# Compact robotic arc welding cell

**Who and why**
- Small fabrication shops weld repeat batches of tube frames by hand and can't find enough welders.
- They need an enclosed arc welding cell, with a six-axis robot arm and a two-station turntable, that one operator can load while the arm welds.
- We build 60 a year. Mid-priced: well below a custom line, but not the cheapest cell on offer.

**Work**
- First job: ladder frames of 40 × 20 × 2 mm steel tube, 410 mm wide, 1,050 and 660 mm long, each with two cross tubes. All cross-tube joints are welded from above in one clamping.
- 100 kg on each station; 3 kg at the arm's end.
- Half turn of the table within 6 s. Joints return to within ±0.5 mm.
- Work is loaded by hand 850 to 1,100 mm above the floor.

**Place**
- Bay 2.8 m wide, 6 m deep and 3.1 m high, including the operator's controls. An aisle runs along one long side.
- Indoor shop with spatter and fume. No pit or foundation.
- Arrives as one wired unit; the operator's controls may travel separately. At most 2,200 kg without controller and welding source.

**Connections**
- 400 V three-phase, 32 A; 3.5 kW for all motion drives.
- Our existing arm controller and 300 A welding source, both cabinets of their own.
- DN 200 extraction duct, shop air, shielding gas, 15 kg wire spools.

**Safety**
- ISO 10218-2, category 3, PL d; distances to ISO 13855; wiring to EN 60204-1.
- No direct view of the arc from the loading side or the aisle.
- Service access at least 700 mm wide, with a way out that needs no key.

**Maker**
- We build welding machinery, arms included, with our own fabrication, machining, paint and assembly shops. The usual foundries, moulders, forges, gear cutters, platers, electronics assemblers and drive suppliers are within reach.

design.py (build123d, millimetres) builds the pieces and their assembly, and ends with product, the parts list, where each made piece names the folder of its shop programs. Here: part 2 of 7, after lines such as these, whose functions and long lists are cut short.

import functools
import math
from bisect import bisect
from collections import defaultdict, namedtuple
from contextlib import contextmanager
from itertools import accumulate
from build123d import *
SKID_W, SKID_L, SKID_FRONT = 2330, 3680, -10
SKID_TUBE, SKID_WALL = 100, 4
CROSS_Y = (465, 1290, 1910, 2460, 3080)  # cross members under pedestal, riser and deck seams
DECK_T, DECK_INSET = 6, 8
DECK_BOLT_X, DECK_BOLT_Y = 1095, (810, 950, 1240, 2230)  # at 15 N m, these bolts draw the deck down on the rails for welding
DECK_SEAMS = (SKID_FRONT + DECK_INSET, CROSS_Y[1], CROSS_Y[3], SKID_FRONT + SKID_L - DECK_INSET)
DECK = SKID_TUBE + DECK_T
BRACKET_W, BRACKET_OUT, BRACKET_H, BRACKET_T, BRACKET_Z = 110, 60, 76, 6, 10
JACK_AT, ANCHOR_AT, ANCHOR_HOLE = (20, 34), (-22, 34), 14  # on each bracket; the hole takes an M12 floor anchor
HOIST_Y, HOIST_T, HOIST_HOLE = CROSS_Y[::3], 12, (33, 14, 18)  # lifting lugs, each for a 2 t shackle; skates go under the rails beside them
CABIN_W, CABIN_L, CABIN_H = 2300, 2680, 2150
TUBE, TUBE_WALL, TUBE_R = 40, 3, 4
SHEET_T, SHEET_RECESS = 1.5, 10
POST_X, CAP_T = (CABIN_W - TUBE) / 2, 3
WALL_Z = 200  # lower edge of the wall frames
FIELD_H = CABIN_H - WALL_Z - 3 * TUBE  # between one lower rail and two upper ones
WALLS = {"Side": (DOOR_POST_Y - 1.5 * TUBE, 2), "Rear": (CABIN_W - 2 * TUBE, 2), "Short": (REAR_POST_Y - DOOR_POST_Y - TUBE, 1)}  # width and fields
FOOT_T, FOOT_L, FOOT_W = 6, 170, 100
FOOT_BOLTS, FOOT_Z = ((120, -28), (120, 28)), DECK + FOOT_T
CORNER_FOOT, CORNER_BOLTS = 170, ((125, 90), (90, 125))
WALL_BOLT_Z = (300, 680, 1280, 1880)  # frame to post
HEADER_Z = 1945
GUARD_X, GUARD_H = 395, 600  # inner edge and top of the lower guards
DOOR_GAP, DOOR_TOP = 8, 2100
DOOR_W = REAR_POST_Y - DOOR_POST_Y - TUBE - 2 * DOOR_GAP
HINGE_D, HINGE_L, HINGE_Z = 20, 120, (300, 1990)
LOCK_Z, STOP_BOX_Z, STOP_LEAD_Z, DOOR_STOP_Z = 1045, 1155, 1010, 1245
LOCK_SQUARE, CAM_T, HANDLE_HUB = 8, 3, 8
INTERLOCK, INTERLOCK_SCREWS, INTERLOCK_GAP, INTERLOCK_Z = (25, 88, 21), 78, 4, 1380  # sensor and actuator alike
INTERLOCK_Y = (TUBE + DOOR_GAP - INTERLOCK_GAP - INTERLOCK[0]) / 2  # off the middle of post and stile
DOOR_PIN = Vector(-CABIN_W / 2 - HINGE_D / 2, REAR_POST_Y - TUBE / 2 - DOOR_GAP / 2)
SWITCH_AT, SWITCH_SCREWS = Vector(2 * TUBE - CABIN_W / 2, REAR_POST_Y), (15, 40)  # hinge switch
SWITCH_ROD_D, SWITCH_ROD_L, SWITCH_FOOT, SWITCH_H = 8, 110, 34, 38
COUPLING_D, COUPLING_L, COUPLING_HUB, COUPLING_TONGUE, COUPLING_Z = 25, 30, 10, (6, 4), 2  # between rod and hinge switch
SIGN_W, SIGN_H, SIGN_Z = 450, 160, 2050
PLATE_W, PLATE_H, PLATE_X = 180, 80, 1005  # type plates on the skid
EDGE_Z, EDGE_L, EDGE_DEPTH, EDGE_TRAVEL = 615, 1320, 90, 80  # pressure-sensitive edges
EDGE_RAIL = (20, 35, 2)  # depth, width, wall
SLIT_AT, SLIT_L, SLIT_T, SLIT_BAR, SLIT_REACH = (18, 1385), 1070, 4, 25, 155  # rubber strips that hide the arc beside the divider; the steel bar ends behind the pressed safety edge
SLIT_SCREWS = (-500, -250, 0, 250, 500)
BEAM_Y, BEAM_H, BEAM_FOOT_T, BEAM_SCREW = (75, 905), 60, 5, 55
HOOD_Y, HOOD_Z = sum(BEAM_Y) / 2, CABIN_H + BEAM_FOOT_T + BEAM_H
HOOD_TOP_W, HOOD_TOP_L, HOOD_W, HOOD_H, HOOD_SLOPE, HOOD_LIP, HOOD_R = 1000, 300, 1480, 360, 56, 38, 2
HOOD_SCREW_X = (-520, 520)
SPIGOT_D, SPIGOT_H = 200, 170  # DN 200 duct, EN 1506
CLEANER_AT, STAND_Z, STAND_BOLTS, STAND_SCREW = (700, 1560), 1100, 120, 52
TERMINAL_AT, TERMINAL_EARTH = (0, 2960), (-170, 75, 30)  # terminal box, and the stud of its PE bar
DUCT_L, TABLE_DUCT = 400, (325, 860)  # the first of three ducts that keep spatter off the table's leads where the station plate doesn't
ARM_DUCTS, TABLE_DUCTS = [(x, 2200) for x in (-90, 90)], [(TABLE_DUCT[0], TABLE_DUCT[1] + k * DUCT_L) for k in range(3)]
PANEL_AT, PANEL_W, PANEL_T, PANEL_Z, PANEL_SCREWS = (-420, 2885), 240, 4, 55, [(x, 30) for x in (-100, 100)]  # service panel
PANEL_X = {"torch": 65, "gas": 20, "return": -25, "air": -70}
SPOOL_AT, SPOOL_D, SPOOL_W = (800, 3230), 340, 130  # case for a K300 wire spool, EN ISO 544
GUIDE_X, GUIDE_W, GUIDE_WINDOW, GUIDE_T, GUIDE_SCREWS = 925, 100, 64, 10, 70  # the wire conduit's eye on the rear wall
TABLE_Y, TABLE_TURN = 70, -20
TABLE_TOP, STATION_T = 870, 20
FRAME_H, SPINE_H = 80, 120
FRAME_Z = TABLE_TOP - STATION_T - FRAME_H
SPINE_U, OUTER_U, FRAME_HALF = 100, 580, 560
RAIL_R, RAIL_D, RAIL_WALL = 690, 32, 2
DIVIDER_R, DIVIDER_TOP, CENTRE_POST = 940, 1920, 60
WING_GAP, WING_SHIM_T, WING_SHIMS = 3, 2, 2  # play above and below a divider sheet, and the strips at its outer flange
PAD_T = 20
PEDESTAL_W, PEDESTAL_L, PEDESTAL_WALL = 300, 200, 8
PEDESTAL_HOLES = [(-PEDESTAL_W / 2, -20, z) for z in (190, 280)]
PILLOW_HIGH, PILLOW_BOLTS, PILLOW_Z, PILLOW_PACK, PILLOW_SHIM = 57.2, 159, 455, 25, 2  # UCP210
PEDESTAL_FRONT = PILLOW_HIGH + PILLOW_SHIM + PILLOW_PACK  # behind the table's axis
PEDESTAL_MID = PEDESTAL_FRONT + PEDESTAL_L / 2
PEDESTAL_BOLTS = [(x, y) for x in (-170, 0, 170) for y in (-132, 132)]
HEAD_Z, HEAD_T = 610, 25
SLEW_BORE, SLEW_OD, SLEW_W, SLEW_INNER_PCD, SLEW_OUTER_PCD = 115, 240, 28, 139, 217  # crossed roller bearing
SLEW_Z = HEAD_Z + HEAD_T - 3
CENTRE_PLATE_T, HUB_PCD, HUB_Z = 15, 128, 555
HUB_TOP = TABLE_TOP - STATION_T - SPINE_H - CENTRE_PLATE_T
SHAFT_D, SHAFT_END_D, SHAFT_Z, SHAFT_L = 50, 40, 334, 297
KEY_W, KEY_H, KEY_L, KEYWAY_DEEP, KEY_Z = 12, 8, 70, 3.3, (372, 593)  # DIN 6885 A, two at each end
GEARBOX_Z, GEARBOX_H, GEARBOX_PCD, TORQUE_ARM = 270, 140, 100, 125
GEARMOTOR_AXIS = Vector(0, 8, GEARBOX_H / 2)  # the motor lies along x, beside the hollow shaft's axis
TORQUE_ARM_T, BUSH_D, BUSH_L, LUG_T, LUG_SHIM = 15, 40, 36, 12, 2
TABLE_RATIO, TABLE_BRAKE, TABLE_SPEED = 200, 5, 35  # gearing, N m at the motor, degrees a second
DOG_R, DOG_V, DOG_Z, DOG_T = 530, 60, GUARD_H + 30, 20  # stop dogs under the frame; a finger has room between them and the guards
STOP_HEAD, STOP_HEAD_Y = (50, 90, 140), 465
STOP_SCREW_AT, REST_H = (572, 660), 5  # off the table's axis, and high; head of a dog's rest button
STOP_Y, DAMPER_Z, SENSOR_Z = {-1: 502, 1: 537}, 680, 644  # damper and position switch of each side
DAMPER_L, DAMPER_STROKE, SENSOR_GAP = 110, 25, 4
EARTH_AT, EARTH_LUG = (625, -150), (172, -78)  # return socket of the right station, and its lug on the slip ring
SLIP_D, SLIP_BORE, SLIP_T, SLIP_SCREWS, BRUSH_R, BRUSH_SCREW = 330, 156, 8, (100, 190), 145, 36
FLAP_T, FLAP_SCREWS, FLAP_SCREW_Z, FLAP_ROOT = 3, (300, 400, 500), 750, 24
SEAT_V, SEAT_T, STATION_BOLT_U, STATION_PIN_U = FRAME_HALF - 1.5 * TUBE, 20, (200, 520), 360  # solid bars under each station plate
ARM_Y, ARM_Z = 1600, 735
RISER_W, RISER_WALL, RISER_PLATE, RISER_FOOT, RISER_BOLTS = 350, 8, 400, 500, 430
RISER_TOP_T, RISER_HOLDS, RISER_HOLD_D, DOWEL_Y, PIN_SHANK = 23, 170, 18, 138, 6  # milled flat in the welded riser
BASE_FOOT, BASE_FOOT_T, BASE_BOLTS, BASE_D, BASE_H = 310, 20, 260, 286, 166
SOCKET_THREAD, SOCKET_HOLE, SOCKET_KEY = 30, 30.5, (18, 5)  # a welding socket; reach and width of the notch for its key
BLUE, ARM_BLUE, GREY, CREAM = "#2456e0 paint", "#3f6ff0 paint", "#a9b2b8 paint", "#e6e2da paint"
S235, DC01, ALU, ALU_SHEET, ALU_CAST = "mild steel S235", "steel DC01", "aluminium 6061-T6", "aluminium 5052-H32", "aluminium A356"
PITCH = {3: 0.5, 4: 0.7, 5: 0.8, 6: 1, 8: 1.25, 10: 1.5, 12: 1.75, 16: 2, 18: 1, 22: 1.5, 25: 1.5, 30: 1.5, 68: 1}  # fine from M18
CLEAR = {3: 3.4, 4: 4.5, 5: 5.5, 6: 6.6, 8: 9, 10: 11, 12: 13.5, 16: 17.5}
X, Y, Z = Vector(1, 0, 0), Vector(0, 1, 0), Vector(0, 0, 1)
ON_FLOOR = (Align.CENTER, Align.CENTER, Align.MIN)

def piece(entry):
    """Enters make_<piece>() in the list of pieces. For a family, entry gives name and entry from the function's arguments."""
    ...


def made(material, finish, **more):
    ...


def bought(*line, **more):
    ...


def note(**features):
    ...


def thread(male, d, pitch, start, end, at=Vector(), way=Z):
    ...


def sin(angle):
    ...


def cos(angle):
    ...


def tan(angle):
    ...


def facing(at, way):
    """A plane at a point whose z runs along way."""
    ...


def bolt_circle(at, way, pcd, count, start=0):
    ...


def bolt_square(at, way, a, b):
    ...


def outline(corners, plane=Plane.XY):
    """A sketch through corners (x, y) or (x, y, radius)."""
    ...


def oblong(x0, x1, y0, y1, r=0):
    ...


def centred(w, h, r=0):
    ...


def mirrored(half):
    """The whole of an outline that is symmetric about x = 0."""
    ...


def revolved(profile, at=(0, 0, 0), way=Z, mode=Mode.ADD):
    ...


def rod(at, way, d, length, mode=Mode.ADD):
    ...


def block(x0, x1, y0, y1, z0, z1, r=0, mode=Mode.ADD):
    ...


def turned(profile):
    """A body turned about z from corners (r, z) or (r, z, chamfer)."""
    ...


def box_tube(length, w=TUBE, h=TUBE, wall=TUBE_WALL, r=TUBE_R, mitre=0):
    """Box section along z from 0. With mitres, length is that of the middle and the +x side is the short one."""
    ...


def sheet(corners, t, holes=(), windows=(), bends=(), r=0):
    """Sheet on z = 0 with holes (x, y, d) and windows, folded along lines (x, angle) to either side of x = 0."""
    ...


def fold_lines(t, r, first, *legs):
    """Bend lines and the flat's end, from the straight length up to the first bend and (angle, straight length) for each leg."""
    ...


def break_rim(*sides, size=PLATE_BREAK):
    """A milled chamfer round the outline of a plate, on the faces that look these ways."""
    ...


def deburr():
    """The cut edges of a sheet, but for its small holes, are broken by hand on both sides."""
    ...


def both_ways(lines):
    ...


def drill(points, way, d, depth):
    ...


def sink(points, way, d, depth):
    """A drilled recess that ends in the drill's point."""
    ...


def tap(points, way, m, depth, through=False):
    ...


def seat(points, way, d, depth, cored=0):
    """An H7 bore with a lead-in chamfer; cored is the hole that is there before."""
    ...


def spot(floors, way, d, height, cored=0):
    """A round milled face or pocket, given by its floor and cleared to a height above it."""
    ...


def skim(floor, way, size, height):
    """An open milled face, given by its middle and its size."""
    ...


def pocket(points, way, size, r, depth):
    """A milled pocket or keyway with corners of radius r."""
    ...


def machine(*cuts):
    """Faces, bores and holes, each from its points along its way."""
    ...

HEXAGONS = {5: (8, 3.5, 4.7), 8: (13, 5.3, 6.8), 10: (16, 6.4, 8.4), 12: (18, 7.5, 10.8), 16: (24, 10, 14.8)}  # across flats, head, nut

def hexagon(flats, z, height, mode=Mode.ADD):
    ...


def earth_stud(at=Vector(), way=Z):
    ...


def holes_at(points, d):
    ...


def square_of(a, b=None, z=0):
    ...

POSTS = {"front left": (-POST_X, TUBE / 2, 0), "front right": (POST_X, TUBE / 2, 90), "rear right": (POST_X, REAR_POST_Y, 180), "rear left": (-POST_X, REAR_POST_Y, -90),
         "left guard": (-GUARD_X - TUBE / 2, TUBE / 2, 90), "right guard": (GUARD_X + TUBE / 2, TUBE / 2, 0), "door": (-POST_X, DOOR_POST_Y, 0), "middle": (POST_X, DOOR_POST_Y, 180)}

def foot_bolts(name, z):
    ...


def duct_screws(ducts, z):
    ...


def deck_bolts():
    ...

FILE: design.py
def deck(field):
    y0, y1 = DECK_SEAMS[field:field + 2]
    here = lambda points: [p for p in points if y0 < tuple(p)[1] < y1]
    machine_bolts = [(x, TABLE_Y + PEDESTAL_MID + y) for x, y in PEDESTAL_BOLTS] + bolt_square((0, ARM_Y, 0), Z, RISER_BOLTS, RISER_BOLTS)
    holes = holes_at(here(machine_bolts), 20) + holes_at(here(deck_bolts()), 13)
    sheet(oblong(DECK_INSET - SKID_W / 2, SKID_W / 2 - DECK_INSET, 0, y1 - y0), DECK_T, [(x, y - y0, d) for x, y, d in holes])
    break_rim(Z)
    large = [p for name in POSTS for p in foot_bolts(name, DECK_T)] + [p + Vector(at) for at in (CLEANER_AT, SPOOL_AT) for p in square_of(STAND_BOLTS, z=DECK_T)]
    small = duct_screws(ARM_DUCTS + TABLE_DUCTS, DECK_T) + bolt_square((*TERMINAL_AT, DECK_T), Z, 440, 90) + [Vector(*PANEL_AT, DECK_T) + Vector(p) for p in PANEL_SCREWS]
    machine(*[tap([p - Y * y0 for p in here(points)], -Z, m, DECK_T, True) for points, m in ((large, 10), (small, 6)) if here(points)])


def skid_tube(length, mitre=0):
    box_tube(length, SKID_TUBE, SKID_TUBE, SKID_WALL, 6, mitre)


@made(S235, BLUE)
def make_skid_rail():
    with BuildPart() as rail:
        skid_tube(SKID_L - SKID_TUBE, 45)
        inward, half = (SKID_W - SKID_TUBE) / 2 - DECK_BOLT_X, SKID_TUBE / 2
        for side in (-1, 1):  # tapped in both walls, so that one rail serves left and right
            machine(tap([(inward, side * half, y - SKID_FRONT - half) for y in DECK_BOLT_Y], -Y * side, 10, SKID_WALL, True))
    return rail.part


@made(S235, BLUE)
def make_skid_end():
    with BuildPart() as end:
        skid_tube(SKID_W - SKID_TUBE, 45)
    return end.part


@made(S235, BLUE)
def make_skid_cross_member():
    with BuildPart() as member:
        skid_tube(SKID_W - 2 * SKID_TUBE)
    return member.part


@made(S235, BLUE)
def make_front_deck():
    with BuildPart() as plate:
        deck(0)
    return plate.part


@made(S235, BLUE)
def make_middle_deck():
    with BuildPart() as plate:
        deck(1)
    return plate.part


@made(S235, BLUE)
def make_rear_deck():
    with BuildPart() as plate:
        deck(2)
    return plate.part


@made(S235, BLUE)
def make_pedestal_pad():
    with BuildPart() as pad:
        sheet(oblong(-210, 210, 0, CROSS_Y[0] - SKID_FRONT - 1.5 * SKID_TUBE), PAD_T)  # under the deck
        machine(tap([(x, TABLE_Y + PEDESTAL_MID + y - SKID_FRONT - SKID_TUBE, PAD_T) for x, y in PEDESTAL_BOLTS], -Z, 16, PAD_T, True))
    return pad.part


@made(S235, BLUE)
def make_riser_pad():
    with BuildPart() as pad:
        sheet(centred(80, CROSS_Y[2] - CROSS_Y[1] - SKID_TUBE), PAD_T)  # under the deck
        machine(tap([(0, s * RISER_BOLTS / 2, PAD_T) for s in (-1, 1)], -Z, 16, PAD_T, True))
    return pad.part


@made(S235, BLUE)
def make_levelling_bracket():
    with BuildPart() as bracket:
        r = 8
        lines, end = fold_lines(BRACKET_T, r, BRACKET_W / 2 - r - BRACKET_T, (90, BRACKET_H - r - BRACKET_T))
        sheet(mirrored([(end, 0), (end, 14), (end - 34, BRACKET_OUT, 10)]), BRACKET_T, bends=both_ways(lines), r=r)
        machine(drill((*JACK_AT, 0), Z, CLEAR[16], BRACKET_T), drill((*ANCHOR_AT, 0), Z, ANCHOR_HOLE, BRACKET_T))
    return bracket.part


@made(S235, BLUE)
def make_lifting_lug():
    """It stands upright on the rail's outer side, at the end of a cross member."""
    with BuildPart() as lug:
        sheet([(0, -40), (20, -40), (60, -5, 15), (60, 42, 25), (0, 42)], HOIST_T, [HOIST_HOLE])
    return lug.part


@made(ALU_SHEET, "aluminium")
def make_type_plate():
    with BuildPart() as plate:
        sheet(centred(PLATE_W, PLATE_H, 3), 1)
    return plate.part


@made(DC01, BLUE)
def make_cable_duct():
    with BuildPart() as duct:
        lines, end = fold_lines(SHEET_T, SHEET_T, 42, (-90, 40 - 3 * SHEET_T), (90, 24))
        sheet(centred(2 * end, DUCT_L, 3), SHEET_T, holes_at(square_of(2 * end - 25, DUCT_L - 60), 7), bends=both_ways(lines))
        deburr()
    return duct.part


@bought("terminal box 400 V 32 A with isolator, fuses, PE bar, 24 V supply, PL e safety controller, two monitored contactors in series, and sockets for controller and welding source", GREY, "steel", 10500)
def make_terminal_box():
    with BuildPart() as box:
        block(-235, 235, -60, 60, 0, 4, 6)
        block(-200, 200, -75, 75, 4, 260, 8)
        block(-204, 204, -79, 79, 260, 285, 10)
        rod((120, 75, 190), Y, 60, 25)  # isolator
        rod((150, 75, 60), Y, 40, 35)  # gland for the mains
        for x in (-140, -50):  # outlets: the welding source's behind the contactors, the controller's before them
            rod((x, 75, 170), Y, 66, 45)
        block(10, 95, 75, 105, 70, 115, 4)  # socket for the controller's two-channel stop, mode, enabling and arm-parked lines
        earth_stud(Vector(TERMINAL_EARTH), Y)
        machine(drill(square_of(440, 90), Z, 7, 4))
    return box.part


def socket_notch(x, y):
    """It takes a welding socket's key, and so the twist that locks the plug."""
    reach, wide = SOCKET_KEY
    return oblong(x, x + reach, y - wide / 2, y + wide / 2, 0.5)


@made(S235, GREY)
def make_service_panel():
    """The welding source's two leads, the shielding gas and the shop's air plug in here."""
    with BuildPart() as panel:
        lines, end = fold_lines(PANEL_T, PANEL_T, PANEL_Z - 2 * PANEL_T, (90, 40))
        holes = [(0, -x, CLEAR[12] if name in ("gas", "air") else SOCKET_HOLE) for name, x in PANEL_X.items()] + [(end - 40 - 2 * PANEL_T + y, x, 7) for x, y in PANEL_SCREWS]
        sheet(oblong(-35, end, -PANEL_W / 2, PANEL_W / 2, 6), PANEL_T, holes, [socket_notch(0, -PANEL_X[name]) for name in ("torch", "return")], lines)
    return panel.part


@bought("insulated welding panel socket 400 A, 70 mm2, EN 60974-12, keyed barrel M30 x 1.5, with its plug", "black rubber", "brass", 290)
def make_welding_socket():
    r, (reach, wide) = SOCKET_THREAD / 2, SOCKET_KEY
    with BuildPart() as socket:
        revolved([(0, -24), (r - 1, -24), (r, -23), (r, 0), (20, 0), (20, 14, 2), (16, 16), (17, 40), (12, 50), (0, 50)])
        block(0, reach - 0.3, 0.15 - wide / 2, wide / 2 - 0.15, 0.5 - PANEL_T, 0, 0.5)
        thread(True, SOCKET_THREAD, PITCH[SOCKET_THREAD], 0, -24)
    return socket.part


@bought("hexagon lock nut M30 x 1.5", "brass", "brass", 32)
def make_socket_nut():
    with BuildPart() as nut:
        hexagon(36, 0, 8)
        Hole(SOCKET_THREAD / 2)
        thread(False, SOCKET_THREAD, PITCH[SOCKET_THREAD], 0, 8)
    return nut.part


@bought("bulkhead hose union M12 for gas or air, 10 bar", "brass", "brass", 35)
def make_hose_union():
    with BuildPart() as union:
        turned([(0, -24), (6, -24, 0.6), (6, 22, 1), (0, 22)])
        hexagon(17, 0, 7)
        Hole(2)
        thread(True, 12, PITCH[12], 0, -24)
    return union.part


@bought("spool case with a braked hub, holding 15 kg of welding wire", "black plastic", "PP", 18000)
def make_spool_case():
    with BuildPart() as case:
        r, w = SPOOL_D / 2, SPOOL_W / 2
        block(-64, 64, -30, 30, 0, 8, 6)
        block(-30, 30, -25, 25, 8, 90, 5)
        revolved([(0, -w), (r, -w, 15), (r, w, 15), (0, w)], (0, 0, r + 80), X)
        rod((0, r - 25, r + 80), Z, 26, r)
        machine(drill([(x, 0, 0) for x in (-STAND_SCREW, STAND_SCREW)], Z, CLEAR[8], 8))
    return case.part


@made("acetal (POM)", "black plastic")
def make_conduit_guide():
    with BuildPart() as guide:
        w, eye = GUIDE_W / 2, GUIDE_WINDOW / 2
        sheet(oblong(-w, w, -TUBE, GUIDE_W, 4), GUIDE_T, windows=[oblong(-eye, eye, w - eye, w + eye, 10)])
        machine(drill([(s * GUIDE_SCREWS / 2, -TUBE / 2, 0) for s in (-1, 1)], Z, CLEAR[6], GUIDE_T))
    return guide.part


# ---------------------------------------------------------------- cabin
def post(*faces):
    """A post, tapped on these faces for the wall frames."""
    box_tube(CABIN_H - CAP_T - FOOT_Z)
    machine(*[tap([face * TUBE / 2 + Z * (z - FOOT_Z) for z in WALL_BOLT_Z], -face, 6, TUBE_WALL, True) for face in faces])


def field_width(wall):
    width, fields = WALLS[wall]
    return (width - (fields + 1) * TUBE) / fields


def infill(w, h):
    sheet(oblong(0, w, 0, h), SHEET_T)


def interlock_screws(at):
    return [Vector(at) + Z * s * INTERLOCK_SCREWS / 2 for s in (-1, 1)]


@made(S235, BLUE)
def make_corner_post():
    with BuildPart() as tube:
        post(X, Y)
    return tube.part


@made(S235, BLUE)
def make_middle_post():
    with BuildPart() as tube:
        post(Y, -Y)
    return tube.part


@made(S235, BLUE)
def make_door_post():
    with BuildPart() as tube:
        post(-Y)
        machine(tap([(-TUBE / 2, 0, STOP_BOX_Z - FOOT_Z + dz) for dz in (-50, -14)], X, 5, TUBE_WALL, True), drill((-TUBE / 2, 0, STOP_LEAD_Z - FOOT_Z), X, 12, TUBE),
                tap(interlock_screws((TUBE / 2, INTERLOCK_Y, INTERLOCK_Z - FOOT_Z)), -X, 4, TUBE_WALL, True))
    return tube.part


@made(S235, BLUE)
def make_post_cap():
    with BuildPart() as cap:
        sheet(centred(TUBE, TUBE, TUBE_R), CAP_T)
        machine(tap((0, 0, CAP_T), -Z, 6, CAP_T, True))
    return cap.part


@made(S235, BLUE)
def make_corner_foot():
    with BuildPart() as foot:
        sheet(oblong(-TUBE / 2, CORNER_FOOT - TUBE / 2, -TUBE / 2, CORNER_FOOT - TUBE / 2, TUBE_R), FOOT_T, holes_at(CORNER_BOLTS, 12) + [(0, 0, 10)])
    return foot.part


@made(S235, BLUE)
def make_post_foot():
    with BuildPart() as foot:
        sheet(oblong(-TUBE / 2, FOOT_L - TUBE / 2, -FOOT_W / 2, FOOT_W / 2, TUBE_R), FOOT_T, holes_at(FOOT_BOLTS, 12) + [(0, 0, 10)])
    return foot.part


@made(S235, BLUE)
def make_wall_stile():
    with BuildPart() as stile:
        box_tube(CABIN_H - WALL_Z)
        machine(drill([(-TUBE / 2, 0, z - WALL_Z) for z in WALL_BOLT_Z], X, 7, TUBE))
    return stile.part


@made(S235, BLUE)
def make_wall_mullion():
    with BuildPart() as mullion:
        box_tube(FIELD_H)
    return mullion.part


@piece(lambda wall: (f"{wall} wall rail", {"material": S235, "finish": BLUE}))
def make_wall_rail(wall):
    """A wall's three rails are alike; the tapped holes of the top one take the hood's beams, or the hinge switch and the conduit guide."""
    along = {"Side": [y + s * BEAM_SCREW - 2 * TUBE for y in BEAM_Y for s in (-1, 1)][1:], "Rear": SWITCH_SCREWS, "Short": []}[wall]
    with BuildPart() as rail:
        box_tube(WALLS[wall][0] - 2 * TUBE)
        if along:
            machine(tap([(TUBE / 2, 0, z) for z in along], -X, 6, TUBE_WALL, True))
        if wall == "Rear":
            machine(tap([(0, -TUBE / 2, GUIDE_X - SWITCH_AT.X + s * GUIDE_SCREWS / 2) for s in (-1, 1)], Y, 6, TUBE_WALL, True))
    return rail.part


@piece(lambda wall: (f"{wall} wall sheet", {"material": DC01, "finish": BLUE}))
def make_wall_sheet(wall):
    with BuildPart() as panel:
        infill(field_width(wall), FIELD_H)
    return panel.part


@made(S235, BLUE)
def make_header_rail():
    with BuildPart() as rail:
        box_tube(CABIN_W - 2 * TUBE)
    return rail.part


@made(S235, BLUE)
def make_header_stile():
    with BuildPart() as stile:
        box_tube(CABIN_H - HEADER_Z - 2 * TUBE)
    return stile.part


@made(DC01, BLUE)
def make_header_sheet():
    with BuildPart() as panel:
        infill(CABIN_W - 4 * TUBE, CABIN_H - HEADER_Z - 2 * TUBE)
    return panel.part


@made(ALU_SHEET, "white paint")
def make_sign():
    with BuildPart() as sign:
        sheet(centred(SIGN_W, SIGN_H, 4), 3)
        deburr()
    return sign.part


@made(S235, BLUE)
def make_guard_leg():
    with BuildPart() as leg:
        box_tube(GUARD_H - CAP_T - FOOT_Z)
    return leg.part


@made(S235, BLUE)
def make_guard_rail():
    with BuildPart() as rail:
        box_tube(CABIN_W / 2 - GUARD_X - 2 * TUBE)
    return rail.part


@made(S235, BLUE)
def make_guard_stile():
    with BuildPart() as stile:
        box_tube(GUARD_H - WALL_Z - 2 * TUBE)
    return stile.part


@made(DC01, BLUE)
def make_guard_sheet():
    with BuildPart() as panel:
        infill(CABIN_W / 2 - GUARD_X - 3 * TUBE, GUARD_H - WALL_Z - 2 * TUBE)
    return panel.part


@made(S235, BLUE)
def make_door_lintel():
    with BuildPart() as lintel:
        box_tube(WALLS["Short"][0])
    return lintel.part


@made(S235, BLUE)
def make_door_hinge_stile():
    with BuildPart() as stile:
        box_tube(DOOR_TOP - WALL_Z)
    return stile.part


@made(S235, BLUE)
def make_door_lock_stile():
    with BuildPart() as stile:
        box_tube(DOOR_TOP - WALL_Z)
        machine(drill((-TUBE / 2, 0, LOCK_Z - WALL_Z), X, 19, TUBE), tap([(-TUBE / 2, 0, LOCK_Z - WALL_Z + dz) for dz in (-22, 22)], X, 4, TUBE_WALL, True),
                tap(interlock_screws((TUBE / 2, -INTERLOCK_Y, INTERLOCK_Z - WALL_Z)), -X, 4, TUBE_WALL, True))
    return stile.part


@made(S235, BLUE)
def make_door_rail():
    with BuildPart() as rail:
        box_tube(DOOR_W - 2 * TUBE)
    return rail.part


@made(DC01, BLUE)
def make_door_sheet():
    with BuildPart() as panel:
        infill(DOOR_W - 2 * TUBE, DOOR_TOP - WALL_Z - 2 * TUBE)
    return panel.part


@made(S235, BLUE)
def make_door_stop():
    with BuildPart() as stop:
        sheet(centred(100, 140, 5), 5)  # inside the door post
    return stop.part


def interlock_body():
    w, length, deep = INTERLOCK
    extrude(outline(centred(w, length, 3), Plane.YZ), deep)
    machine(drill(interlock_screws((0, 0, 0)), X, CLEAR[4], deep))


@bought("coded magnetic safety switch 24 V, two channels, on within 7 mm of its actuator", "#c0281e plastic", "PA6-GF30", 90)
def make_interlock_switch():
    with BuildPart() as switch:
        interlock_body()
    return switch.part


@bought("coded magnet for the door interlock", "#c0281e plastic", "PA6-GF30", 70)
def make_interlock_magnet():
    with BuildPart() as magnet:
        interlock_body()
    return magnet.part


HINGE = "weld-on hinge 20 x 120"
HINGE_SWITCH = "rotary hinge safety switch 24 V, two channels, opens at 4 degrees, shaft 8 with a flat"
COUPLING = "Oldham coupling 25 x 30, bores 8, for 2 mm of offset and 3 degrees"
LOCK = "escape cam lock with key and escutcheon, whose spindle turns from inside without the key"
STOP_BOX = "emergency stop station 24 V with reset button, two channels"


@bought(HINGE, BLUE, S235, 190)
def make_hinge_pin_half():
    with BuildPart() as half:
        revolved([(0, -HINGE_L / 2), (HINGE_D / 2, -HINGE_L / 2, 6), (HINGE_D / 2, 0), (6, 0), (6, 30, 1), (0, 30)])
        block(4, HINGE_D / 2, 0, 30, 8 - HINGE_L / 2, -2)
    return half.part


@bought(HINGE, BLUE, S235, 140)
def make_hinge_socket_half():
    with BuildPart() as half:
        revolved([(6.05, 0), (HINGE_D / 2, 0), (HINGE_D / 2, HINGE_L / 2, 6), (0, HINGE_L / 2), (0, 32), (6.05, 32)])
        block(6.5, HINGE_D / 2, -30, 0, 2, HINGE_L / 2 - 8)
    return half.part


@bought(HINGE_SWITCH, "#202826 plastic", "PA6-GF30", 260)
def make_hinge_switch():
    with BuildPart() as switch:
        top = SWITCH_FOOT + SWITCH_H
        block(-105, 52, -38, 22, SWITCH_FOOT, top, 6)
        block(-60, 52, -18, 18, 0, SWITCH_FOOT, 4)
        revolved([(0, SWITCH_FOOT), *race(8.05, SWITCH_FOOT, top - 5.95, 2), (0, top - 5.95)], DOOR_PIN - SWITCH_AT, mode=Mode.SUBTRACT)
        machine(drill([(x, 0, 0) for x in SWITCH_SCREWS], Z, CLEAR[6], top), spot([(x, 0, 42) for x in SWITCH_SCREWS], -Z, 12, top - 42))
    return switch.part


@bought(HINGE_SWITCH, "bright steel", "steel", 40)
def make_hinge_switch_shaft():
    with BuildPart() as shaft:
        r, low, top = SWITCH_ROD_D / 2, COUPLING_Z + COUPLING_L - COUPLING_HUB, SWITCH_FOOT + SWITCH_H - 6
        turned([(0, low), (r, low, 0.5), (r, SWITCH_FOOT), *race(8, SWITCH_FOOT, top, 2), (0, top)])
        block(-2 * r, 0.5 - r, -r, r, low, low + COUPLING_HUB, mode=Mode.SUBTRACT)
    return shaft.part


@made(S235, BLUE)
def make_switch_rod():
    """It stands on the door's half of the top hinge, and turns the hinge switch."""
    with BuildPart() as stem:
        note(section={"type": "round", "d": SWITCH_ROD_D}, length=SWITCH_ROD_L)
        Cylinder(SWITCH_ROD_D / 2, SWITCH_ROD_L, align=ON_FLOOR)
    return stem.part


@bought(COUPLING, "aluminium", "aluminium", 13)
def make_coupling_hub():
    """The lower one slides and turns on the rod, and is locked where the switch opens at 4 degrees."""
    r, (wide, high) = COUPLING_D / 2, COUPLING_TONGUE
    with BuildPart() as hub:
        turned([(SWITCH_ROD_D / 2 + 0.02, 0, 0.5), (r, 0, 0.5), (r, COUPLING_HUB + high), (SWITCH_ROD_D / 2 + 0.02, COUPLING_HUB + high)])
        for side in (1, -1):
            block(side * wide / 2, side * (r + 1), -r - 1, r + 1, COUPLING_HUB, COUPLING_HUB + high, mode=Mode.SUBTRACT)
        machine(tap((-r, 0, COUPLING_HUB / 2), X, 4, 9.5, True))
    return hub.part


@bought(COUPLING, "white plastic", "acetal (POM)", 4)
def make_coupling_disc():
    r, (wide, high) = COUPLING_D / 2, COUPLING_TONGUE
    low, top, half = COUPLING_HUB, COUPLING_L - COUPLING_HUB, wide / 2 + 0.01
    with BuildPart() as disc:
        turned([(6.5, low), (r, low), (r, top), (6.5, top)])
        block(-half, half, -r - 1, r + 1, low, low + high + 0.2, mode=Mode.SUBTRACT)
        block(-r - 1, r + 1, -half, half, top - high - 0.2, top, mode=Mode.SUBTRACT)
    return disc.part


@bought(LOCK, "chrome", "zinc", 110)
def make_lock_housing():
    with BuildPart() as housing:
        block(-30, 30, -14, 14, 0, 6, 10)
        rod((0, 0, -TUBE), Z, 18.8, TUBE + 20)
        Hole(6.05)
        machine(drill([(x, 0, 0) for x in (-22, 22)], Z, CLEAR[4], 6))
    return housing.part


@bought(LOCK, "chrome", "brass", 60)
def make_lock_plug():
    with BuildPart() as plug:
        rod((0, 0, -TUBE - 0.5), Z, 12, TUBE + 21)
        end = -TUBE - CAM_T - HANDLE_HUB - 0.4
        extrude(outline(centred(LOCK_SQUARE, LOCK_SQUARE), Plane.XY.offset(end)), -TUBE - end)
        extrude(outline([(-4, 20), (4, 20), (4, 28), (14, 34, 4), (14, 56, 8), (-14, 56, 3), (-60, 48, 3), (-60, 40, 3), (-14, 34, 3), (-4, 28)], Plane.XZ), 1.2, both=True)
        machine(tap((0, 0, end), Z, 5, 10))
    return plug.part


@made(S235, "zinc steel")
def make_lock_cam():
    with BuildPart() as cam:
        sheet(oblong(-10, 10, -12, 48, 6), CAM_T, windows=[centred(LOCK_SQUARE + 0.2, LOCK_SQUARE + 0.2)])
    return cam.part


@bought("red escape handle for an 8 mm square", "#e0202c plastic", "PA6-GF30", 30)
def make_escape_handle():
    """Pushed down from inside the cell, it turns the cam clear of the post."""
    with BuildPart() as handle:
        rod((0, 0, 0), Z, 26, HANDLE_HUB)
        extrude(outline([(9, 0), (20, 0, 4), (38, 24, 4), (115, 24, 3), (115, 34, 3), (32, 34, 8), (14, HANDLE_HUB), (9, HANDLE_HUB)], Plane.YZ), 8, both=True)
        extrude(outline(centred(LOCK_SQUARE + 0.1, LOCK_SQUARE + 0.1)), HANDLE_HUB, mode=Mode.SUBTRACT)
    return handle.part


@bought(STOP_BOX, "#d8dad4 plastic", "PC", 180)
def make_stop_box():
    with BuildPart() as box:
        block(-60, 60, -25, 25, 0, 30, 5)
        block(-60, 0, -25, 25, 30, 58, 5)
        rod((-32, 0, 58), Z, 22, 8)
        rod((-60, 0, 16), -X, 20, 22)
        machine(drill([(x, 0, 0) for x in (-50, -14)], Z, CLEAR[5], 6), spot([(x, 0, 6) for x in (-50, -14)], -Z, 11, 52))
    return box.part


@bought(STOP_BOX, "#f5c518 plastic", "PC", 40)
def make_stop_box_lid():
    with BuildPart() as lid:
        block(0, 60, -25, 25, 30, 58, 5)
    return lid.part


@bought(STOP_BOX, "#e0202c plastic", "PA6", 40)
def make_stop_box_button():
    with BuildPart() as button:
        revolved([(0, 58), (15, 58), (15, 72), (20, 74), (20, 92, 6), (0, 92)], (28, 0, 0))
    return button.part


@made("aluminium 6063-T6", "aluminium")
def make_edge_rail():
    with BuildPart() as rail:
        deep, wide, wall = EDGE_RAIL
        half = [(wide / 2, 0), (wide / 2, deep), (wide / 2 - 3, deep), (wide / 2 - 3, deep - wall), (wide / 2 - wall, deep - wall), (wide / 2 - wall, wall)]
        corners = [(y, x) for x, y in mirrored(half)]
        note(section={"type": "polygon", "outline": corners}, length=EDGE_L)
        extrude(outline(corners), EDGE_L)
        machine(drill([(0, 0, z - EDGE_Z) for z in WALL_BOLT_Z[1:]], X, 7, wall))
    return rail.part


@bought(f"pressure-sensitive safety edge 24 V, two channels, rubber profile that trips in 5 mm and gives {EDGE_TRAVEL}", "black rubber", "rubber EPDM", 1500)
def make_safety_edge():
    with BuildPart() as edge:
        deep, wide, wall = EDGE_RAIL
        neck = wide / 2 - 2.6  # the rail's lips pinch it, so that it doesn't slide down
        half = [(wide / 2 - wall - 2, 8), (wide / 2 - wall, deep - wall), (neck, deep - wall), (neck, deep), (wide / 2, deep), (24, deep + 45, 80), (14, deep + EDGE_DEPTH, 13)]
        extrude(outline([(c[1], c[0], *c[2:]) for c in mirrored(half)]), EDGE_L)
        block(deep + 4, deep + 4 + EDGE_TRAVEL, -12, 12, 5, EDGE_L - 5, 10, Mode.SUBTRACT)
    return edge.part


@made(S235, BLUE)
def make_slit_bar():
    with BuildPart() as fin:
        sheet(oblong(0, SLIT_BAR, -SLIT_L / 2, SLIT_L / 2), SLIT_T)
        machine(tap([(SLIT_BAR / 2, y, SLIT_T) for y in SLIT_SCREWS], -Z, 6, SLIT_T, True))
    return fin.part


@made("rubber CR", "black rubber")
def make_slit_seal():
    """It ends 15 mm before the divider, and 6 mm before the sweep of the station plates' corners."""
    with BuildPart() as seal:
        sheet(oblong(1, SLIT_REACH, -SLIT_L / 2, SLIT_L / 2, 3), SLIT_T, [(SLIT_BAR / 2, y, 7) for y in SLIT_SCREWS])
    return seal.part


@made(S235, "zinc steel")
def make_slit_strip():
    with BuildPart() as strip:
        sheet(oblong(2, SLIT_BAR - 2, -SLIT_L / 2, SLIT_L / 2, 3), SLIT_T, [(SLIT_BAR / 2, y, 7) for y in SLIT_SCREWS])
        deburr()
    return strip.part


# ---------------------------------------------------------------- hood
HOOD_SIDE = (HOOD_H - (2 * HOOD_R + SHEET_T) * (1 - cos(HOOD_SLOPE))) / sin(HOOD_SLOPE)
HOOD_LIP_Y = HOOD_TOP_L / 2 + (2 * HOOD_R + SHEET_T) * sin(HOOD_SLOPE) + HOOD_SIDE * cos(HOOD_SLOPE)
HOOD_FALL = Vector((HOOD_W - HOOD_TOP_W) / 2, 0, -HOOD_H)  # down an end facet


@made(S235, BLUE)
def make_hood_beam():
    with BuildPart() as beam:
        box_tube(CABIN_W - 2 * CAP_T, BEAM_H, TUBE)
        machine(tap([(BEAM_H / 2, 0, CABIN_W / 2 - CAP_T + x) for x in HOOD_SCREW_X], -X, 6, TUBE_WALL, True))
    return beam.part


@made(S235, BLUE)
def make_beam_cap():
    with BuildPart() as cap:
        sheet(centred(BEAM_H, TUBE, TUBE_R), CAP_T)
    return cap.part


@made(S235, BLUE)
def make_beam_foot():
    with BuildPart() as foot:
        sheet(centred(TUBE, 2 * BEAM_SCREW + 30, TUBE_R), BEAM_FOOT_T, [(0, s * BEAM_SCREW, 7.5) for s in (-1, 1)])
    return foot.part


@made(DC01, BLUE)
def make_hood():
    with BuildPart() as hood:
        lines, end = fold_lines(SHEET_T, HOOD_R, HOOD_TOP_L / 2, (-HOOD_SLOPE, HOOD_SIDE), (HOOD_SLOPE, HOOD_LIP))
        edge = [(lines[0][0] + 2, HOOD_TOP_W / 2), (lines[1][0] - 2, HOOD_W / 2), (end, HOOD_W / 2)]
        screw = end - HOOD_LIP + BEAM_Y[1] - HOOD_Y - HOOD_LIP_Y
        holes = [(0, 0, SPIGOT_D - 2 * SHEET_T - 2)] + [(s * screw, x, 7.5) for s in (-1, 1) for x in HOOD_SCREW_X]
        sheet(mirrored(edge + [(x, -y) for x, y in edge[::-1]]), SHEET_T, holes, bends=both_ways(lines), r=HOOD_R)
        deburr()
    return hood.part


@made(DC01, BLUE)
def make_hood_end():
    with BuildPart() as facet:
        top = HOOD_TOP_L / 2 + SHEET_T * tan(HOOD_SLOPE / 2)
        sheet(mirrored([(top, 0, 4), (top + HOOD_H / tan(HOOD_SLOPE), HOOD_FALL.length, 2)]), SHEET_T)
    return facet.part


@made(DC01, BLUE)
def make_duct_spigot():
    with BuildPart() as spigot:
        note(thickness=SHEET_T)
        Cylinder(SPIGOT_D / 2, SPIGOT_H, align=ON_FLOOR)
        Hole(SPIGOT_D / 2 - SHEET_T)
    return spigot.part


# ---------------------------------------------------------------- riser and torch cleaner
@made(S235, BLUE)
def make_riser_foot():
    with BuildPart() as foot:
        sheet(centred(RISER_FOOT, RISER_FOOT, 20), PAD_T, holes_at(square_of(RISER_BOLTS), 18) + [(0, 0, 260)])
        deburr()
    return foot.part


@made(S235, BLUE)
def make_riser_column():
    with BuildPart() as column:
        box_tube(ARM_Z - DECK - PAD_T - RISER_TOP_T, RISER_W, RISER_W, RISER_WALL, 16)
    return column.part

@made(S235, BLUE)
def make_riser_top():
    with BuildPart() as top:
        sheet(centred(RISER_PLATE, RISER_PLATE, 20), HEAD_T)
        machine(skim((0, 0, RISER_TOP_T), -Z, (RISER_PLATE, RISER_PLATE), HEAD_T - RISER_TOP_T),
                tap(square_of(BASE_BOLTS, z=RISER_TOP_T), -Z, 16, RISER_TOP_T, True),
                *[seat((0, y, RISER_TOP_T), -Z, d, RISER_TOP_T) for y, d in ((-DOWEL_Y, 12), (DOWEL_Y, PIN_SHANK))])
        holds = square_of(RISER_HOLDS, z=HEAD_T)  # under the arm: tie bolts pass the foot's opening and hold the riser on the mill's table
        machine(drill(holds, -Z, CLEAR[6], HEAD_T), sink(holds, -Z, RISER_HOLD_D, 8))
    return top.part


@bought("diamond locating pin DIN 6321 C, head 12 g6, shank 6 n6", "ground steel", "steel", 7)
def make_diamond_pin():
    """Its head is relieved toward the round dowel, so that it only sets the arm's heading."""
    with BuildPart() as pin:
        r = PIN_SHANK / 2 + 0.008
        turned([(0, -9), (r, -9, 0.4), (r, 0), (5.995, 0), (5.995, 10, 0.8), (0, 10)])
        for side in (1, -1):
            extrude(outline([(-8, side * 0.5), (0, side * 4.5), (8, side * 0.5), (8, side * 8), (-8, side * 8)]), 10, mode=Mode.SUBTRACT)
    return pin.part


@made(S235, BLUE)
def make_stand_foot():
    with BuildPart() as foot:
        sheet(centred(STAND_BOLTS + 40, STAND_BOLTS + 40, 8), FOOT_T, holes_at(square_of(STAND_BOLTS), 12) + [(0, 0, 10)])
    return foot.part


@made(S235, BLUE)
def make_stand_post():
    with BuildPart() as tube:
        box_tube(STAND_Z - FOOT_Z - FOOT_T, 60, 60)
    return tube.part


@made(S235, BLUE)
def make_stand_top():
    with BuildPart() as top:
        sheet(centred(130, 80, 8), FOOT_T)
        machine(tap([(x, 0, FOOT_T) for x in (-STAND_SCREW, STAND_SCREW)], -Z, 8, FOOT_T, True))
    return top.part


@bought("pneumatic torch cleaner with reamer and wire cutter", "#77836f paint", "aluminium", 4500)
def make_torch_cleaner():
    with BuildPart() as cleaner:
        block(-64, 64, -30, 30, 0, 8, 6)
        rod((0, 0, 8), Z, 56, 70)
        block(-36, 36, -34, 34, 78, 155, 5)
        block(-20, 20, 34, 80, 105, 150, 4)
        rod((0, -34, 120), -Y, 30, 12)
        machine(drill([(x, 0, 0) for x in (-STAND_SCREW, STAND_SCREW)], Z, CLEAR[8], 8), drill((0, 0, 155), -Z, 24, 40))
    return cleaner.part


# ---------------------------------------------------------------- turntable: pedestal and drive
SLEW = "bolted crossed roller bearing 115 x 240 x 28, static 135 kN, sealed"
PILLOW = "pillow block UCP210, shaft 50"
GEARMOTOR = (f"right-angle gearmotor 400 V 0.55 kW 1400 rpm, gearbox {TABLE_RATIO} to 1, brake {TABLE_BRAKE} N m, hollow shaft 40, encoder and inverter on the motor, "
             "with two-channel safe torque off, safe brake output and safely limited speed")


@made(S235, BLUE)
def make_pedestal_foot():
    with BuildPart() as foot:
        sheet(centred(410, 312, 10), PAD_T, holes_at(PEDESTAL_BOLTS, 18) + [(0, 0, 120)])
        deburr()
    return foot.part


@made(S235, BLUE)
def make_pedestal_column():
    with BuildPart() as column:
        box_tube(HEAD_Z - DECK - PAD_T, PEDESTAL_W, PEDESTAL_L, PEDESTAL_WALL, 16)
        machine(seat(PEDESTAL_HOLES, X, 25, PEDESTAL_WALL))
    return column.part


@bought("push-in bush 25, nickel-plated", "chrome", "brass", 20)
def make_column_bush():
    with BuildPart() as bush:
        turned([(10.5, -PEDESTAL_WALL), (12.52, -PEDESTAL_WALL, 0.5), (12.52, 0), (17, 0), (17, 3, 1), (10.5, 3, 1)])
    return bush.part


@made(S235, BLUE)
def make_pedestal_head():
    """Its tongue carries the stop head, so that bearing and stop are one weldment."""
    with BuildPart() as head:
        sheet(mirrored([(160, -140, 110), (160, PEDESTAL_FRONT + PEDESTAL_L + 10, 15), (STOP_HEAD[0] / 2 + 10, STOP_HEAD_Y, 5)]), HEAD_T, [(0, 0, 184)])
        machine(seat((0, 0, HEAD_T), -Z, SLEW_OD, HEAD_Z + HEAD_T - SLEW_Z, 184), tap(bolt_circle((0, 0, SLEW_Z - HEAD_Z), Z, SLEW_OUTER_PCD, 12), -Z, 8, 16),
                tap([(s * BRUSH_SCREW, BRUSH_R, HEAD_T) for s in (-1, 1)], -Z, 8, 18))
        machine(drill(bolt_square((0, 110, HEAD_T), Z, 290, 250), -Z, CLEAR[6], HEAD_T))  # to screw it to the mill's table
    return head.part


@made(S235, BLUE)
def make_pillow_pack():
    with BuildPart() as pack:
        sheet(centred(220, 60, 5), PILLOW_PACK)
        machine(tap([(s * PILLOW_BOLTS / 2, 0, PILLOW_PACK) for s in (-1, 1)], -Z, 16, PILLOW_PACK, True))
    return pack.part


@bought("laminated shim 2 mm for a UCP210 foot, peels by 0.05", "bright steel", "stainless steel 304", 185)
def make_pillow_shim():
    """Peeled at assembly until the pillow block stands where the shaft runs."""
    with BuildPart() as shim:
        sheet(centred(206, 60, 3), PILLOW_SHIM, [(s * PILLOW_BOLTS / 2, 0, 20) for s in (-1, 1)])
    return shim.part


@made(S235, BLUE)
def make_torque_lug():
    with BuildPart() as lug:
        sheet([(24, -24, 20), (24, PEDESTAL_FRONT), (-9, PEDESTAL_FRONT), (-24, 20, 20), (-24, -24, 20)], LUG_T, [(0, 0, 14)])
    return lug.part


@bought("laminated shim washer 13 x 28 x 2, peels by 0.05", "bright steel", "stainless steel 304", 8)
def make_lug_shim():
    """One on each side of the torque bush, peeled until it fills the welded fork."""
    with BuildPart() as shim:
        sheet(28, LUG_SHIM, [(0, 0, 13)])
    return shim.part


@made(S235, GREY)
def make_torque_arm():
    with BuildPart() as arm:
        eye = BUSH_D / 2 + 10
        sheet([(66, -66, 60), (66, 66, 60), (-40, 66, 60), (-TORQUE_ARM - eye, 24, 28), (-TORQUE_ARM - eye, -24, 28), (-40, -66, 60)], TORQUE_ARM_T,
              [(0, 0, 62), (-TORQUE_ARM, 0, BUSH_D - 4)] + holes_at(bolt_circle((0, 0, 0), Z, GEARBOX_PCD, 4, 45), 11))
        machine(seat((-TORQUE_ARM, 0, TORQUE_ARM_T), -Z, BUSH_D, TORQUE_ARM_T + 0.5, BUSH_D - 4))
    return arm.part


@bought("rubber-metal bush 12 x 40 x 36, bonded between steel sleeves", "black rubber", "steel", 150)
def make_torque_bush():
    with BuildPart() as bush:
        r = BUSH_D / 2 + 0.03
        turned([(6.05, 0), (12, 0), (12, 4), (r, 4, 1), (r, BUSH_L - 4, 1), (12, BUSH_L - 4), (12, BUSH_L), (6.05, BUSH_L)])
    return bush.part


def race(r, z0, z1, deep):
    """Where a bearing's rings meet: the rolling elements are a ridge on the inner one."""
    mid = (z0 + z1) / 2
    return [(r, z0), (r, mid - deep), (r + deep, mid), (r, mid + deep), (r, z1)]


def keyways(z0, z1):
    extrude(outline(centred(SHAFT_END_D + 2 * KEYWAY_DEEP, KEY_W), Plane.XY.offset(z0)), z1 - z0, mode=Mode.SUBTRACT)


@bought(SLEW, "ground steel", "bearing steel", 3971)
def make_table_bearing_outer_ring():
    with BuildPart() as ring:
        turned([(SLEW_OD / 2 - 0.015, 0, 1), (SLEW_OD / 2 - 0.015, SLEW_W, 1), *race(89.03, 0, SLEW_W, 8)[::-1]])
        machine(drill(bolt_circle((0, 0, 0), Z, SLEW_OUTER_PCD, 12), Z, 9, SLEW_W), spot(bolt_circle((0, 0, SLEW_W - 9), Z, SLEW_OUTER_PCD, 12), -Z, 14, 9))
    return ring.part


@bought(SLEW, "ground steel", "bearing steel", 2829)
def make_table_bearing_inner_ring():
    with BuildPart() as ring:
        turned([(SLEW_BORE / 2, 0, 1), *race(89, 0, SLEW_W, 8), (SLEW_BORE / 2, SLEW_W, 1)])
        machine(drill(bolt_circle((0, 0, 0), Z, SLEW_INNER_PCD, 12), Z, 9, SLEW_W), spot(bolt_circle((0, 0, 9), Z, SLEW_INNER_PCD, 12), Z, 14, 9))
    return ring.part


@made("steel C45", "blackened steel")
def make_table_hub():
    with BuildPart() as hub:
        ring, top, grip = SLEW_Z + SLEW_W - HUB_Z, HUB_TOP - HUB_Z, SHAFT_Z + SHAFT_L + 1 - HUB_Z
        turned([(SHAFT_END_D / 2, 0, 1), (40, 0, 2), (40, ring - 8), (SLEW_BORE / 2 - 0.015, ring - 8, 1), (SLEW_BORE / 2 - 0.015, ring), (82, ring, 1), (82, top - SLIP_T - 0.5, 1),
                (SLIP_BORE / 2 - 0.3, top - SLIP_T - 0.5), (SLIP_BORE / 2 - 0.3, top, 1), (44.85, top), (44.85, top + 5, 1), (30, top + 5, 1), (30, grip), (SHAFT_END_D / 2, grip)])
        keyways(0, grip)
        machine(tap(bolt_circle((0, 0, ring), Z, SLEW_INNER_PCD, 12), Z, 8, 16), tap(bolt_circle((0, 0, top), Z, HUB_PCD, 4, 45), -Z, 16, 28))
    return hub.part


@made("steel C45", "bright steel")
def make_table_shaft():
    with BuildPart() as shaft:
        r, low, high = SHAFT_END_D / 2 - 0.015, GEARBOX_Z + GEARBOX_H - SHAFT_Z, HUB_Z - SHAFT_Z
        turned([(0, 0), (r, 0, 1), (r, low), (SHAFT_D / 2, low, 1), (SHAFT_D / 2, high, 1), (r, high), (r, SHAFT_L, 1), (0, SHAFT_L)])
        machine(*[pocket([way * SHAFT_END_D / 2 + Z * (z - SHAFT_Z) for z in KEY_Z], -way, (KEY_W, KEY_L), KEY_W / 2, 5) for way in (X, -X)],
                tap((0, 0, 0), Z, 12, 26), tap((0, 0, SHAFT_L), -Z, 12, 26))
    return shaft.part


@bought("parallel key DIN 6885 A 12 x 8 x 70", "bright steel", "steel C45", 51)
def make_shaft_key():
    with BuildPart() as key:
        with BuildSketch():
            SlotOverall(KEY_L, KEY_W, 90)
        extrude(amount=KEY_H)
    return key.part


@made(S235, "zinc steel")
def make_shaft_washer():
    with BuildPart() as washer:
        sheet(56, 6, [(0, 0, CLEAR[12])])
    return washer.part


@bought(PILLOW, "#6f7a9a paint", "cast iron", 2200)
def make_pillow_block():
    with BuildPart() as housing:
        revolved([(0, -20), (57, -20, 6), (57, 20, 6), (0, 20)])
        block(-103, 103, PILLOW_HIGH - 21, PILLOW_HIGH, -30, 30, 3)
        block(-54, 54, 32, PILLOW_HIGH - 5, -17, 17)
        revolved([(0, -20), *race(31.03, -20, 20, 8), (0, 20)], mode=Mode.SUBTRACT)
        machine(drill([(s * PILLOW_BOLTS / 2, PILLOW_HIGH, 0) for s in (-1, 1)], -Y, 20, 21))
    return housing.part


@bought(PILLOW, "bright steel", "bearing steel", 500)
def make_pillow_block_insert():
    with BuildPart() as ring:
        turned([(SHAFT_D / 2, -19, 1), *race(31, -19, 19, 8)[:-1], (31, 33, 1), (SHAFT_D / 2, 33, 1)])
        machine(tap((-31, 0, 26), X, 8, 7, True))
    return ring.part


def gearmotor_rotor(play=0):
    """The half section of pinion, shaft, cage rotor and brake disc."""
    steps = [(9, 55.5, 140), (30, 140, 230), (9, 230, 310), (50, 310, 313), (9, 313, 360)]
    corners = [(0, steps[0][1]), *[(r, x) for r, *ends in steps for x in ends], (0, steps[-1][2])]
    return [(r + play * (r > 0), x + math.copysign(play, a[0] - b[0])) for a, b in zip(corners[::2], corners[1::2]) for r, x in (a, b)]


@bought(GEARMOTOR, GREY, "aluminium", 16400)
def make_gearmotor():
    with BuildPart() as case:
        mid = GEARBOX_H / 2
        block(-72, 72, -70, 70, 12, GEARBOX_H - 14, 28)
        rod((0, 0, 0), Z, 124, GEARBOX_H - 4)
        for k in range(-2, 3):  # cooling ribs
            block(-80, -60, 18 * k - 2.5, 18 * k + 2.5, 16, GEARBOX_H - 18)
            block(18 * k - 2.5, 18 * k + 2.5, -78, -60, 16, GEARBOX_H - 18)
        revolved([(0, 60), (48, 60), (48, 88), (68, 88, 3), (68, 108, 3), (56, 108), (56, 290), (66, 290), (66, 385, 16), (0, 385)], GEARMOTOR_AXIS, X)
        fins = [(r * cos(a + step), r * sin(a + step)) for a in range(0, 360, 20) for r, step in ((58, 7), (65, 9), (65, 11), (58, 13))]
        extrude(outline(fins, facing(GEARMOTOR_AXIS + X * 115, X)), 170)
        block(150, 280, -68, -35, 20, GEARBOX_H - 20, 6)
        extrude(outline(oblong(135, 335, -2, GEARBOX_H + 2, 12), Plane.XZ.offset(60)), 32)
        extrude(outline(oblong(132, 338, -5, GEARBOX_H + 5, 14), Plane.XZ.offset(92)), 42, taper=4)
        for x in (165, 200):
            rod((x, -75, GEARBOX_H), Z, 22, 22)
        rod((9, -68, mid + 22), -Y, 20, 14)  # oil plug
        machine(spot(bolt_square((235, -128, mid), Y, 170, GEARBOX_H - 26), Y, 12, 6))  # the inverter lid's screws
        for at in bolt_square((235, -128, mid), Y, 170, GEARBOX_H - 26):
            rod(at, -Y, 8.5, 5)
        revolved([(0, 0), *race(30.03, 0, GEARBOX_H, 25), (0, GEARBOX_H)], mode=Mode.SUBTRACT)
        revolved(gearmotor_rotor(0.05), GEARMOTOR_AXIS, X, Mode.SUBTRACT)
        rod(GEARMOTOR_AXIS + X * 40, X, 20, 30, Mode.SUBTRACT)  # the pinion's room
        machine(tap(bolt_circle((0, 0, 0), Z, GEARBOX_PCD, 4, 45), Z, 10, 18))
    return case.part


@bought(GEARMOTOR, "bright steel", "steel", 2600)
def make_gearmotor_rotor():
    with BuildPart() as rotor:
        revolved(gearmotor_rotor(), GEARMOTOR_AXIS, X)
    return rotor.part


@bought(GEARMOTOR, "bright steel", "steel", 2000)
def make_gearmotor_hollow_shaft():
    with BuildPart() as shaft:
        web = SHAFT_Z - GEARBOX_Z - 2
        turned([(SHAFT_END_D / 2, 0), *race(30, 0, GEARBOX_H, 25), (SHAFT_END_D / 2, GEARBOX_H, 1), (SHAFT_END_D / 2, web), (6.75, web), (6.75, web - 8), (SHAFT_END_D / 2, web - 8)])
        keyways(web, GEARBOX_H)
    return shaft.part


def bar(w, h, length):
    """A length of flat or square bar along z."""
    note(section={"type": "rect", "w": w, "h": h}, length=length)
    Box(w, h, length, align=ON_FLOOR)


@made(S235, BLUE)
def make_stop_head():
    w, h, _ = STOP_HEAD
    face = lambda y, z: (-w / 2, HEAD_Z + h / 2 - z, y - STOP_HEAD_Y)
    with BuildPart() as head:
        bar(*STOP_HEAD)
        machine(tap(face(*STOP_SCREW_AT), X, 16, w, True), *[tap([face(y, z) for y in STOP_Y.values()], X, m, w, True) for m, z in ((25, DAMPER_Z), (18, SENSOR_Z))])
    return head.part


@bought("stop screw M16 x 40 with a hardened head", "blackened steel", "alloy steel", 95)
def make_stop_screw():
    with BuildPart() as screw:
        turned([(0, -40), (8, -40, 0.6), (8, 0), (0, 0)])
        hexagon(HEXAGONS[16][0], 0, HEXAGONS[16][1])
        thread(True, 16, PITCH[16], 0, -40)
    return screw.part


@bought("hardened rest button DIN 6321 A, head 16 x 5, shank 8 n6", "ground steel", "tool steel", 12)
def make_rest_button():
    with BuildPart() as button:
        turned([(0, -12), (4.008, -12, 0.5), (4.008, 0), (8, 0), (8, REST_H, 0.5), (0, REST_H)])
    return button.part


DAMPER = "hydraulic shock absorber M25 x 1.5 with return spring and lock ring, stroke 25, 136 J"


@bought(DAMPER, "blackened steel", "steel", 270)
def make_damper_body():
    with BuildPart() as body:
        end, ring = DAMPER_L / 2, STOP_HEAD[0] / 2
        turned([(0, -end), (12.5, -end, 1), (12.5, ring), (17, ring), (17, ring + 8), (12.5, ring + 8), (12.5, end, 1), (4.03, end),
                (4.03, DAMPER_STROKE), (8.03, DAMPER_STROKE), (8.03, -10), (0, -10)])
        thread(True, 25, PITCH[25], ring, -end)
    return body.part


@bought(DAMPER, "chrome", "steel", 40)
def make_damper_plunger():
    with BuildPart() as plunger:
        tip = DOG_V + DAMPER_STROKE - 1
        turned([(0, DAMPER_STROKE - 10), (8, DAMPER_STROKE - 10), (8, DAMPER_STROKE), (4, DAMPER_STROKE), (4, tip - 3.5), (8, tip - 3.5), (8, tip, 1), (0, tip)])
    return plunger.part


@bought("inductive safety switch M18 x 1, 24 V, two channels, PL d, range 8, with lock ring and an angled lead", "#e8c020 plastic", "brass", 110)
def make_position_switch():
    with BuildPart() as switch:
        ring = STOP_HEAD[0] / 2
        turned([(0, -40), (9, -40, 1), (9, ring), (13, ring), (13, ring + 4), (9, ring + 4), (9, DOG_V - SENSOR_GAP, 1), (0, DOG_V - SENSOR_GAP)])
        thread(True, 18, PITCH[18], ring, -40)
    return switch.part


@made("copper", "copper")
def make_slip_ring():
    """It gathers the welding return of both stations and runs on the earth brush, so that no current passes a bearing."""
    with BuildPart() as ring:
        u, v = EARTH_LUG
        with BuildSketch() as flat:
            Circle(SLIP_D / 2)
            with Locations((0, v)):
                SlotCenterToCenter(2 * u, 40)
            Circle(SLIP_BORE / 2, mode=Mode.SUBTRACT)
            with Locations((-u, v), (u, v)):
                Circle(CLEAR[12] / 2, mode=Mode.SUBTRACT)
        note(flat=flat.sketch.face(), thickness=SLIP_T, bends=())
        extrude(amount=SLIP_T)
        machine(tap(square_of(*SLIP_SCREWS, SLIP_T), -Z, 8, SLIP_T, True))
    return ring.part


@bought("sprung welding earth brush 400 A in an insulated holder", "copper", "brass", 900)
def make_earth_brush():
    with BuildPart() as brush:
        high = HUB_TOP - SLIP_T - HEAD_Z - HEAD_T  # as pressed by the ring
        block(-BRUSH_SCREW - 10, BRUSH_SCREW + 10, -23, 23, 0, 10, 8)
        revolved([(0, 10), (22, 10), (22, high - 12), (19, high - 12), (19, high, 1), (0, high)])
        machine(drill([(s * BRUSH_SCREW, 0, 0) for s in (-1, 1)], Z, CLEAR[8], 10))
    return brush.part


@bought("tubular cable lug 70 mm2, M12", "zinc steel", "copper", 45)
def make_cable_lug():
    with BuildPart() as lug:
        block(-13, 26, -12, 12, 0, 4, 3)
        rod((20, 0, 9.5), X, 18, 28)
        machine(drill((0, 0, 0), Z, 13, 4))
    return lug.part


# ---------------------------------------------------------------- turntable: frame, divider and flaps
@made(S235, BLUE)
def make_table_centre_plate():
    with BuildPart() as plate:
        sheet(centred(2 * SPINE_U + 70, 320, 20), CENTRE_PLATE_T, [(0, 0, 90)])
        machine(drill(bolt_circle((0, 0, CENTRE_PLATE_T), Z, HUB_PCD, 4, 45), -Z, CLEAR[16], CENTRE_PLATE_T), drill(square_of(*SLIP_SCREWS, CENTRE_PLATE_T), -Z, CLEAR[8], CENTRE_PLATE_T))
    return plate.part


@made(S235, BLUE)
def make_table_spine():
    with BuildPart() as spine:
        box_tube(2 * FRAME_HALF, SPINE_H, TUBE)
        machine(tap([(FLAP_SCREW_Z - HUB_TOP - CENTRE_PLATE_T - SPINE_H / 2, -TUBE / 2, FRAME_HALF - v) for v in FLAP_SCREWS], Y, 6, TUBE_WALL, True))
    return spine.part


@made(S235, BLUE)
def make_table_tie():
    with BuildPart() as tie:
        box_tube(2 * SPINE_U - TUBE, FRAME_H, TUBE)
    return tie.part


@made(S235, BLUE)
def make_table_cross_beam():
    with BuildPart() as beam:
        box_tube(OUTER_U - SPINE_U, FRAME_H, TUBE)
    return beam.part


@made(S235, BLUE)
def make_table_outer_beam():
    with BuildPart() as beam:
        box_tube(2 * (FRAME_HALF - TUBE), FRAME_H, TUBE)
    return beam.part


@made(S235, BLUE)
def make_station_seat():
    along = lambda u: (SEAT_T / 2, 0, u - SPINE_U - TUBE / 2)
    with BuildPart() as ledge:
        bar(SEAT_T, TUBE, OUTER_U - SPINE_U - TUBE)
        machine(tap([along(u) for u in STATION_BOLT_U], -X, 12, SEAT_T, True), seat(along(STATION_PIN_U), -X, 12, SEAT_T))
    return ledge.part


@made(S235, BLUE)
def make_table_rail():
    """Half of the ring under the table."""
    with BuildPart() as rail:
        with BuildSketch(Plane.XZ):
            with Locations((RAIL_R, 0)):
                Circle(RAIL_D / 2)
                Circle(RAIL_D / 2 - RAIL_WALL, mode=Mode.SUBTRACT)
        revolve(axis=Axis.Z, revolution_arc=180)
    return rail.part


@made(S235, BLUE)
def make_stop_dog():
    with BuildPart() as dog:
        inner, top = OUTER_U - TUBE / 2 - DOG_R, FRAME_Z - DOG_Z
        sheet([(-45, 0, 8), (60, 0, 8), (inner + TUBE - 4, top), (inner, top), (inner, top + FRAME_H - 8), (-15, top + FRAME_H - 8), (-45, top - 40)], DOG_T)
        machine(seat((STOP_SCREW_AT[0] - DOG_R, STOP_SCREW_AT[1] - DOG_Z, DOG_T), -Z, 8, DOG_T))
    return dog.part


@bought("welding return socket 400 A with a 30 mm collar and an M12 stud", "copper", "copper", 1300)
def make_earth_socket():
    with BuildPart() as socket:
        h, stud = TABLE_TOP - STATION_T - DOG_Z, STATION_T + 15
        turned([(0, -h), (20, -h, 3), (20, 70 - h, 3), (10, 70 - h), (10, -12), (15, -12), (15, 0), (6, 0), (6, stud, 0.6), (0, stud)])
        thread(True, 12, PITCH[12], 0, stud)
    return socket.part


DIVIDER_Z = TABLE_TOP - STATION_T
WING_W, WING_H = DIVIDER_R - CENTRE_POST / 2 - 2 * TUBE, DIVIDER_TOP - DIVIDER_Z - 2 * TUBE  # the opening of a wing's frame
WING_SHEET_W, WING_SHEET_H = WING_W - WING_SHIMS * WING_SHIM_T, WING_H - 2 * WING_GAP
WING_SCREWS = [TUBE + WING_H * (k + 0.5) / 8 for k in range(8)]


def wing_slots(x):
    return [oblong(x - 3.5, x + 3.5, z - 6, z + 6, 3) for z in (high - TUBE - WING_H / 2 for high in WING_SCREWS)]
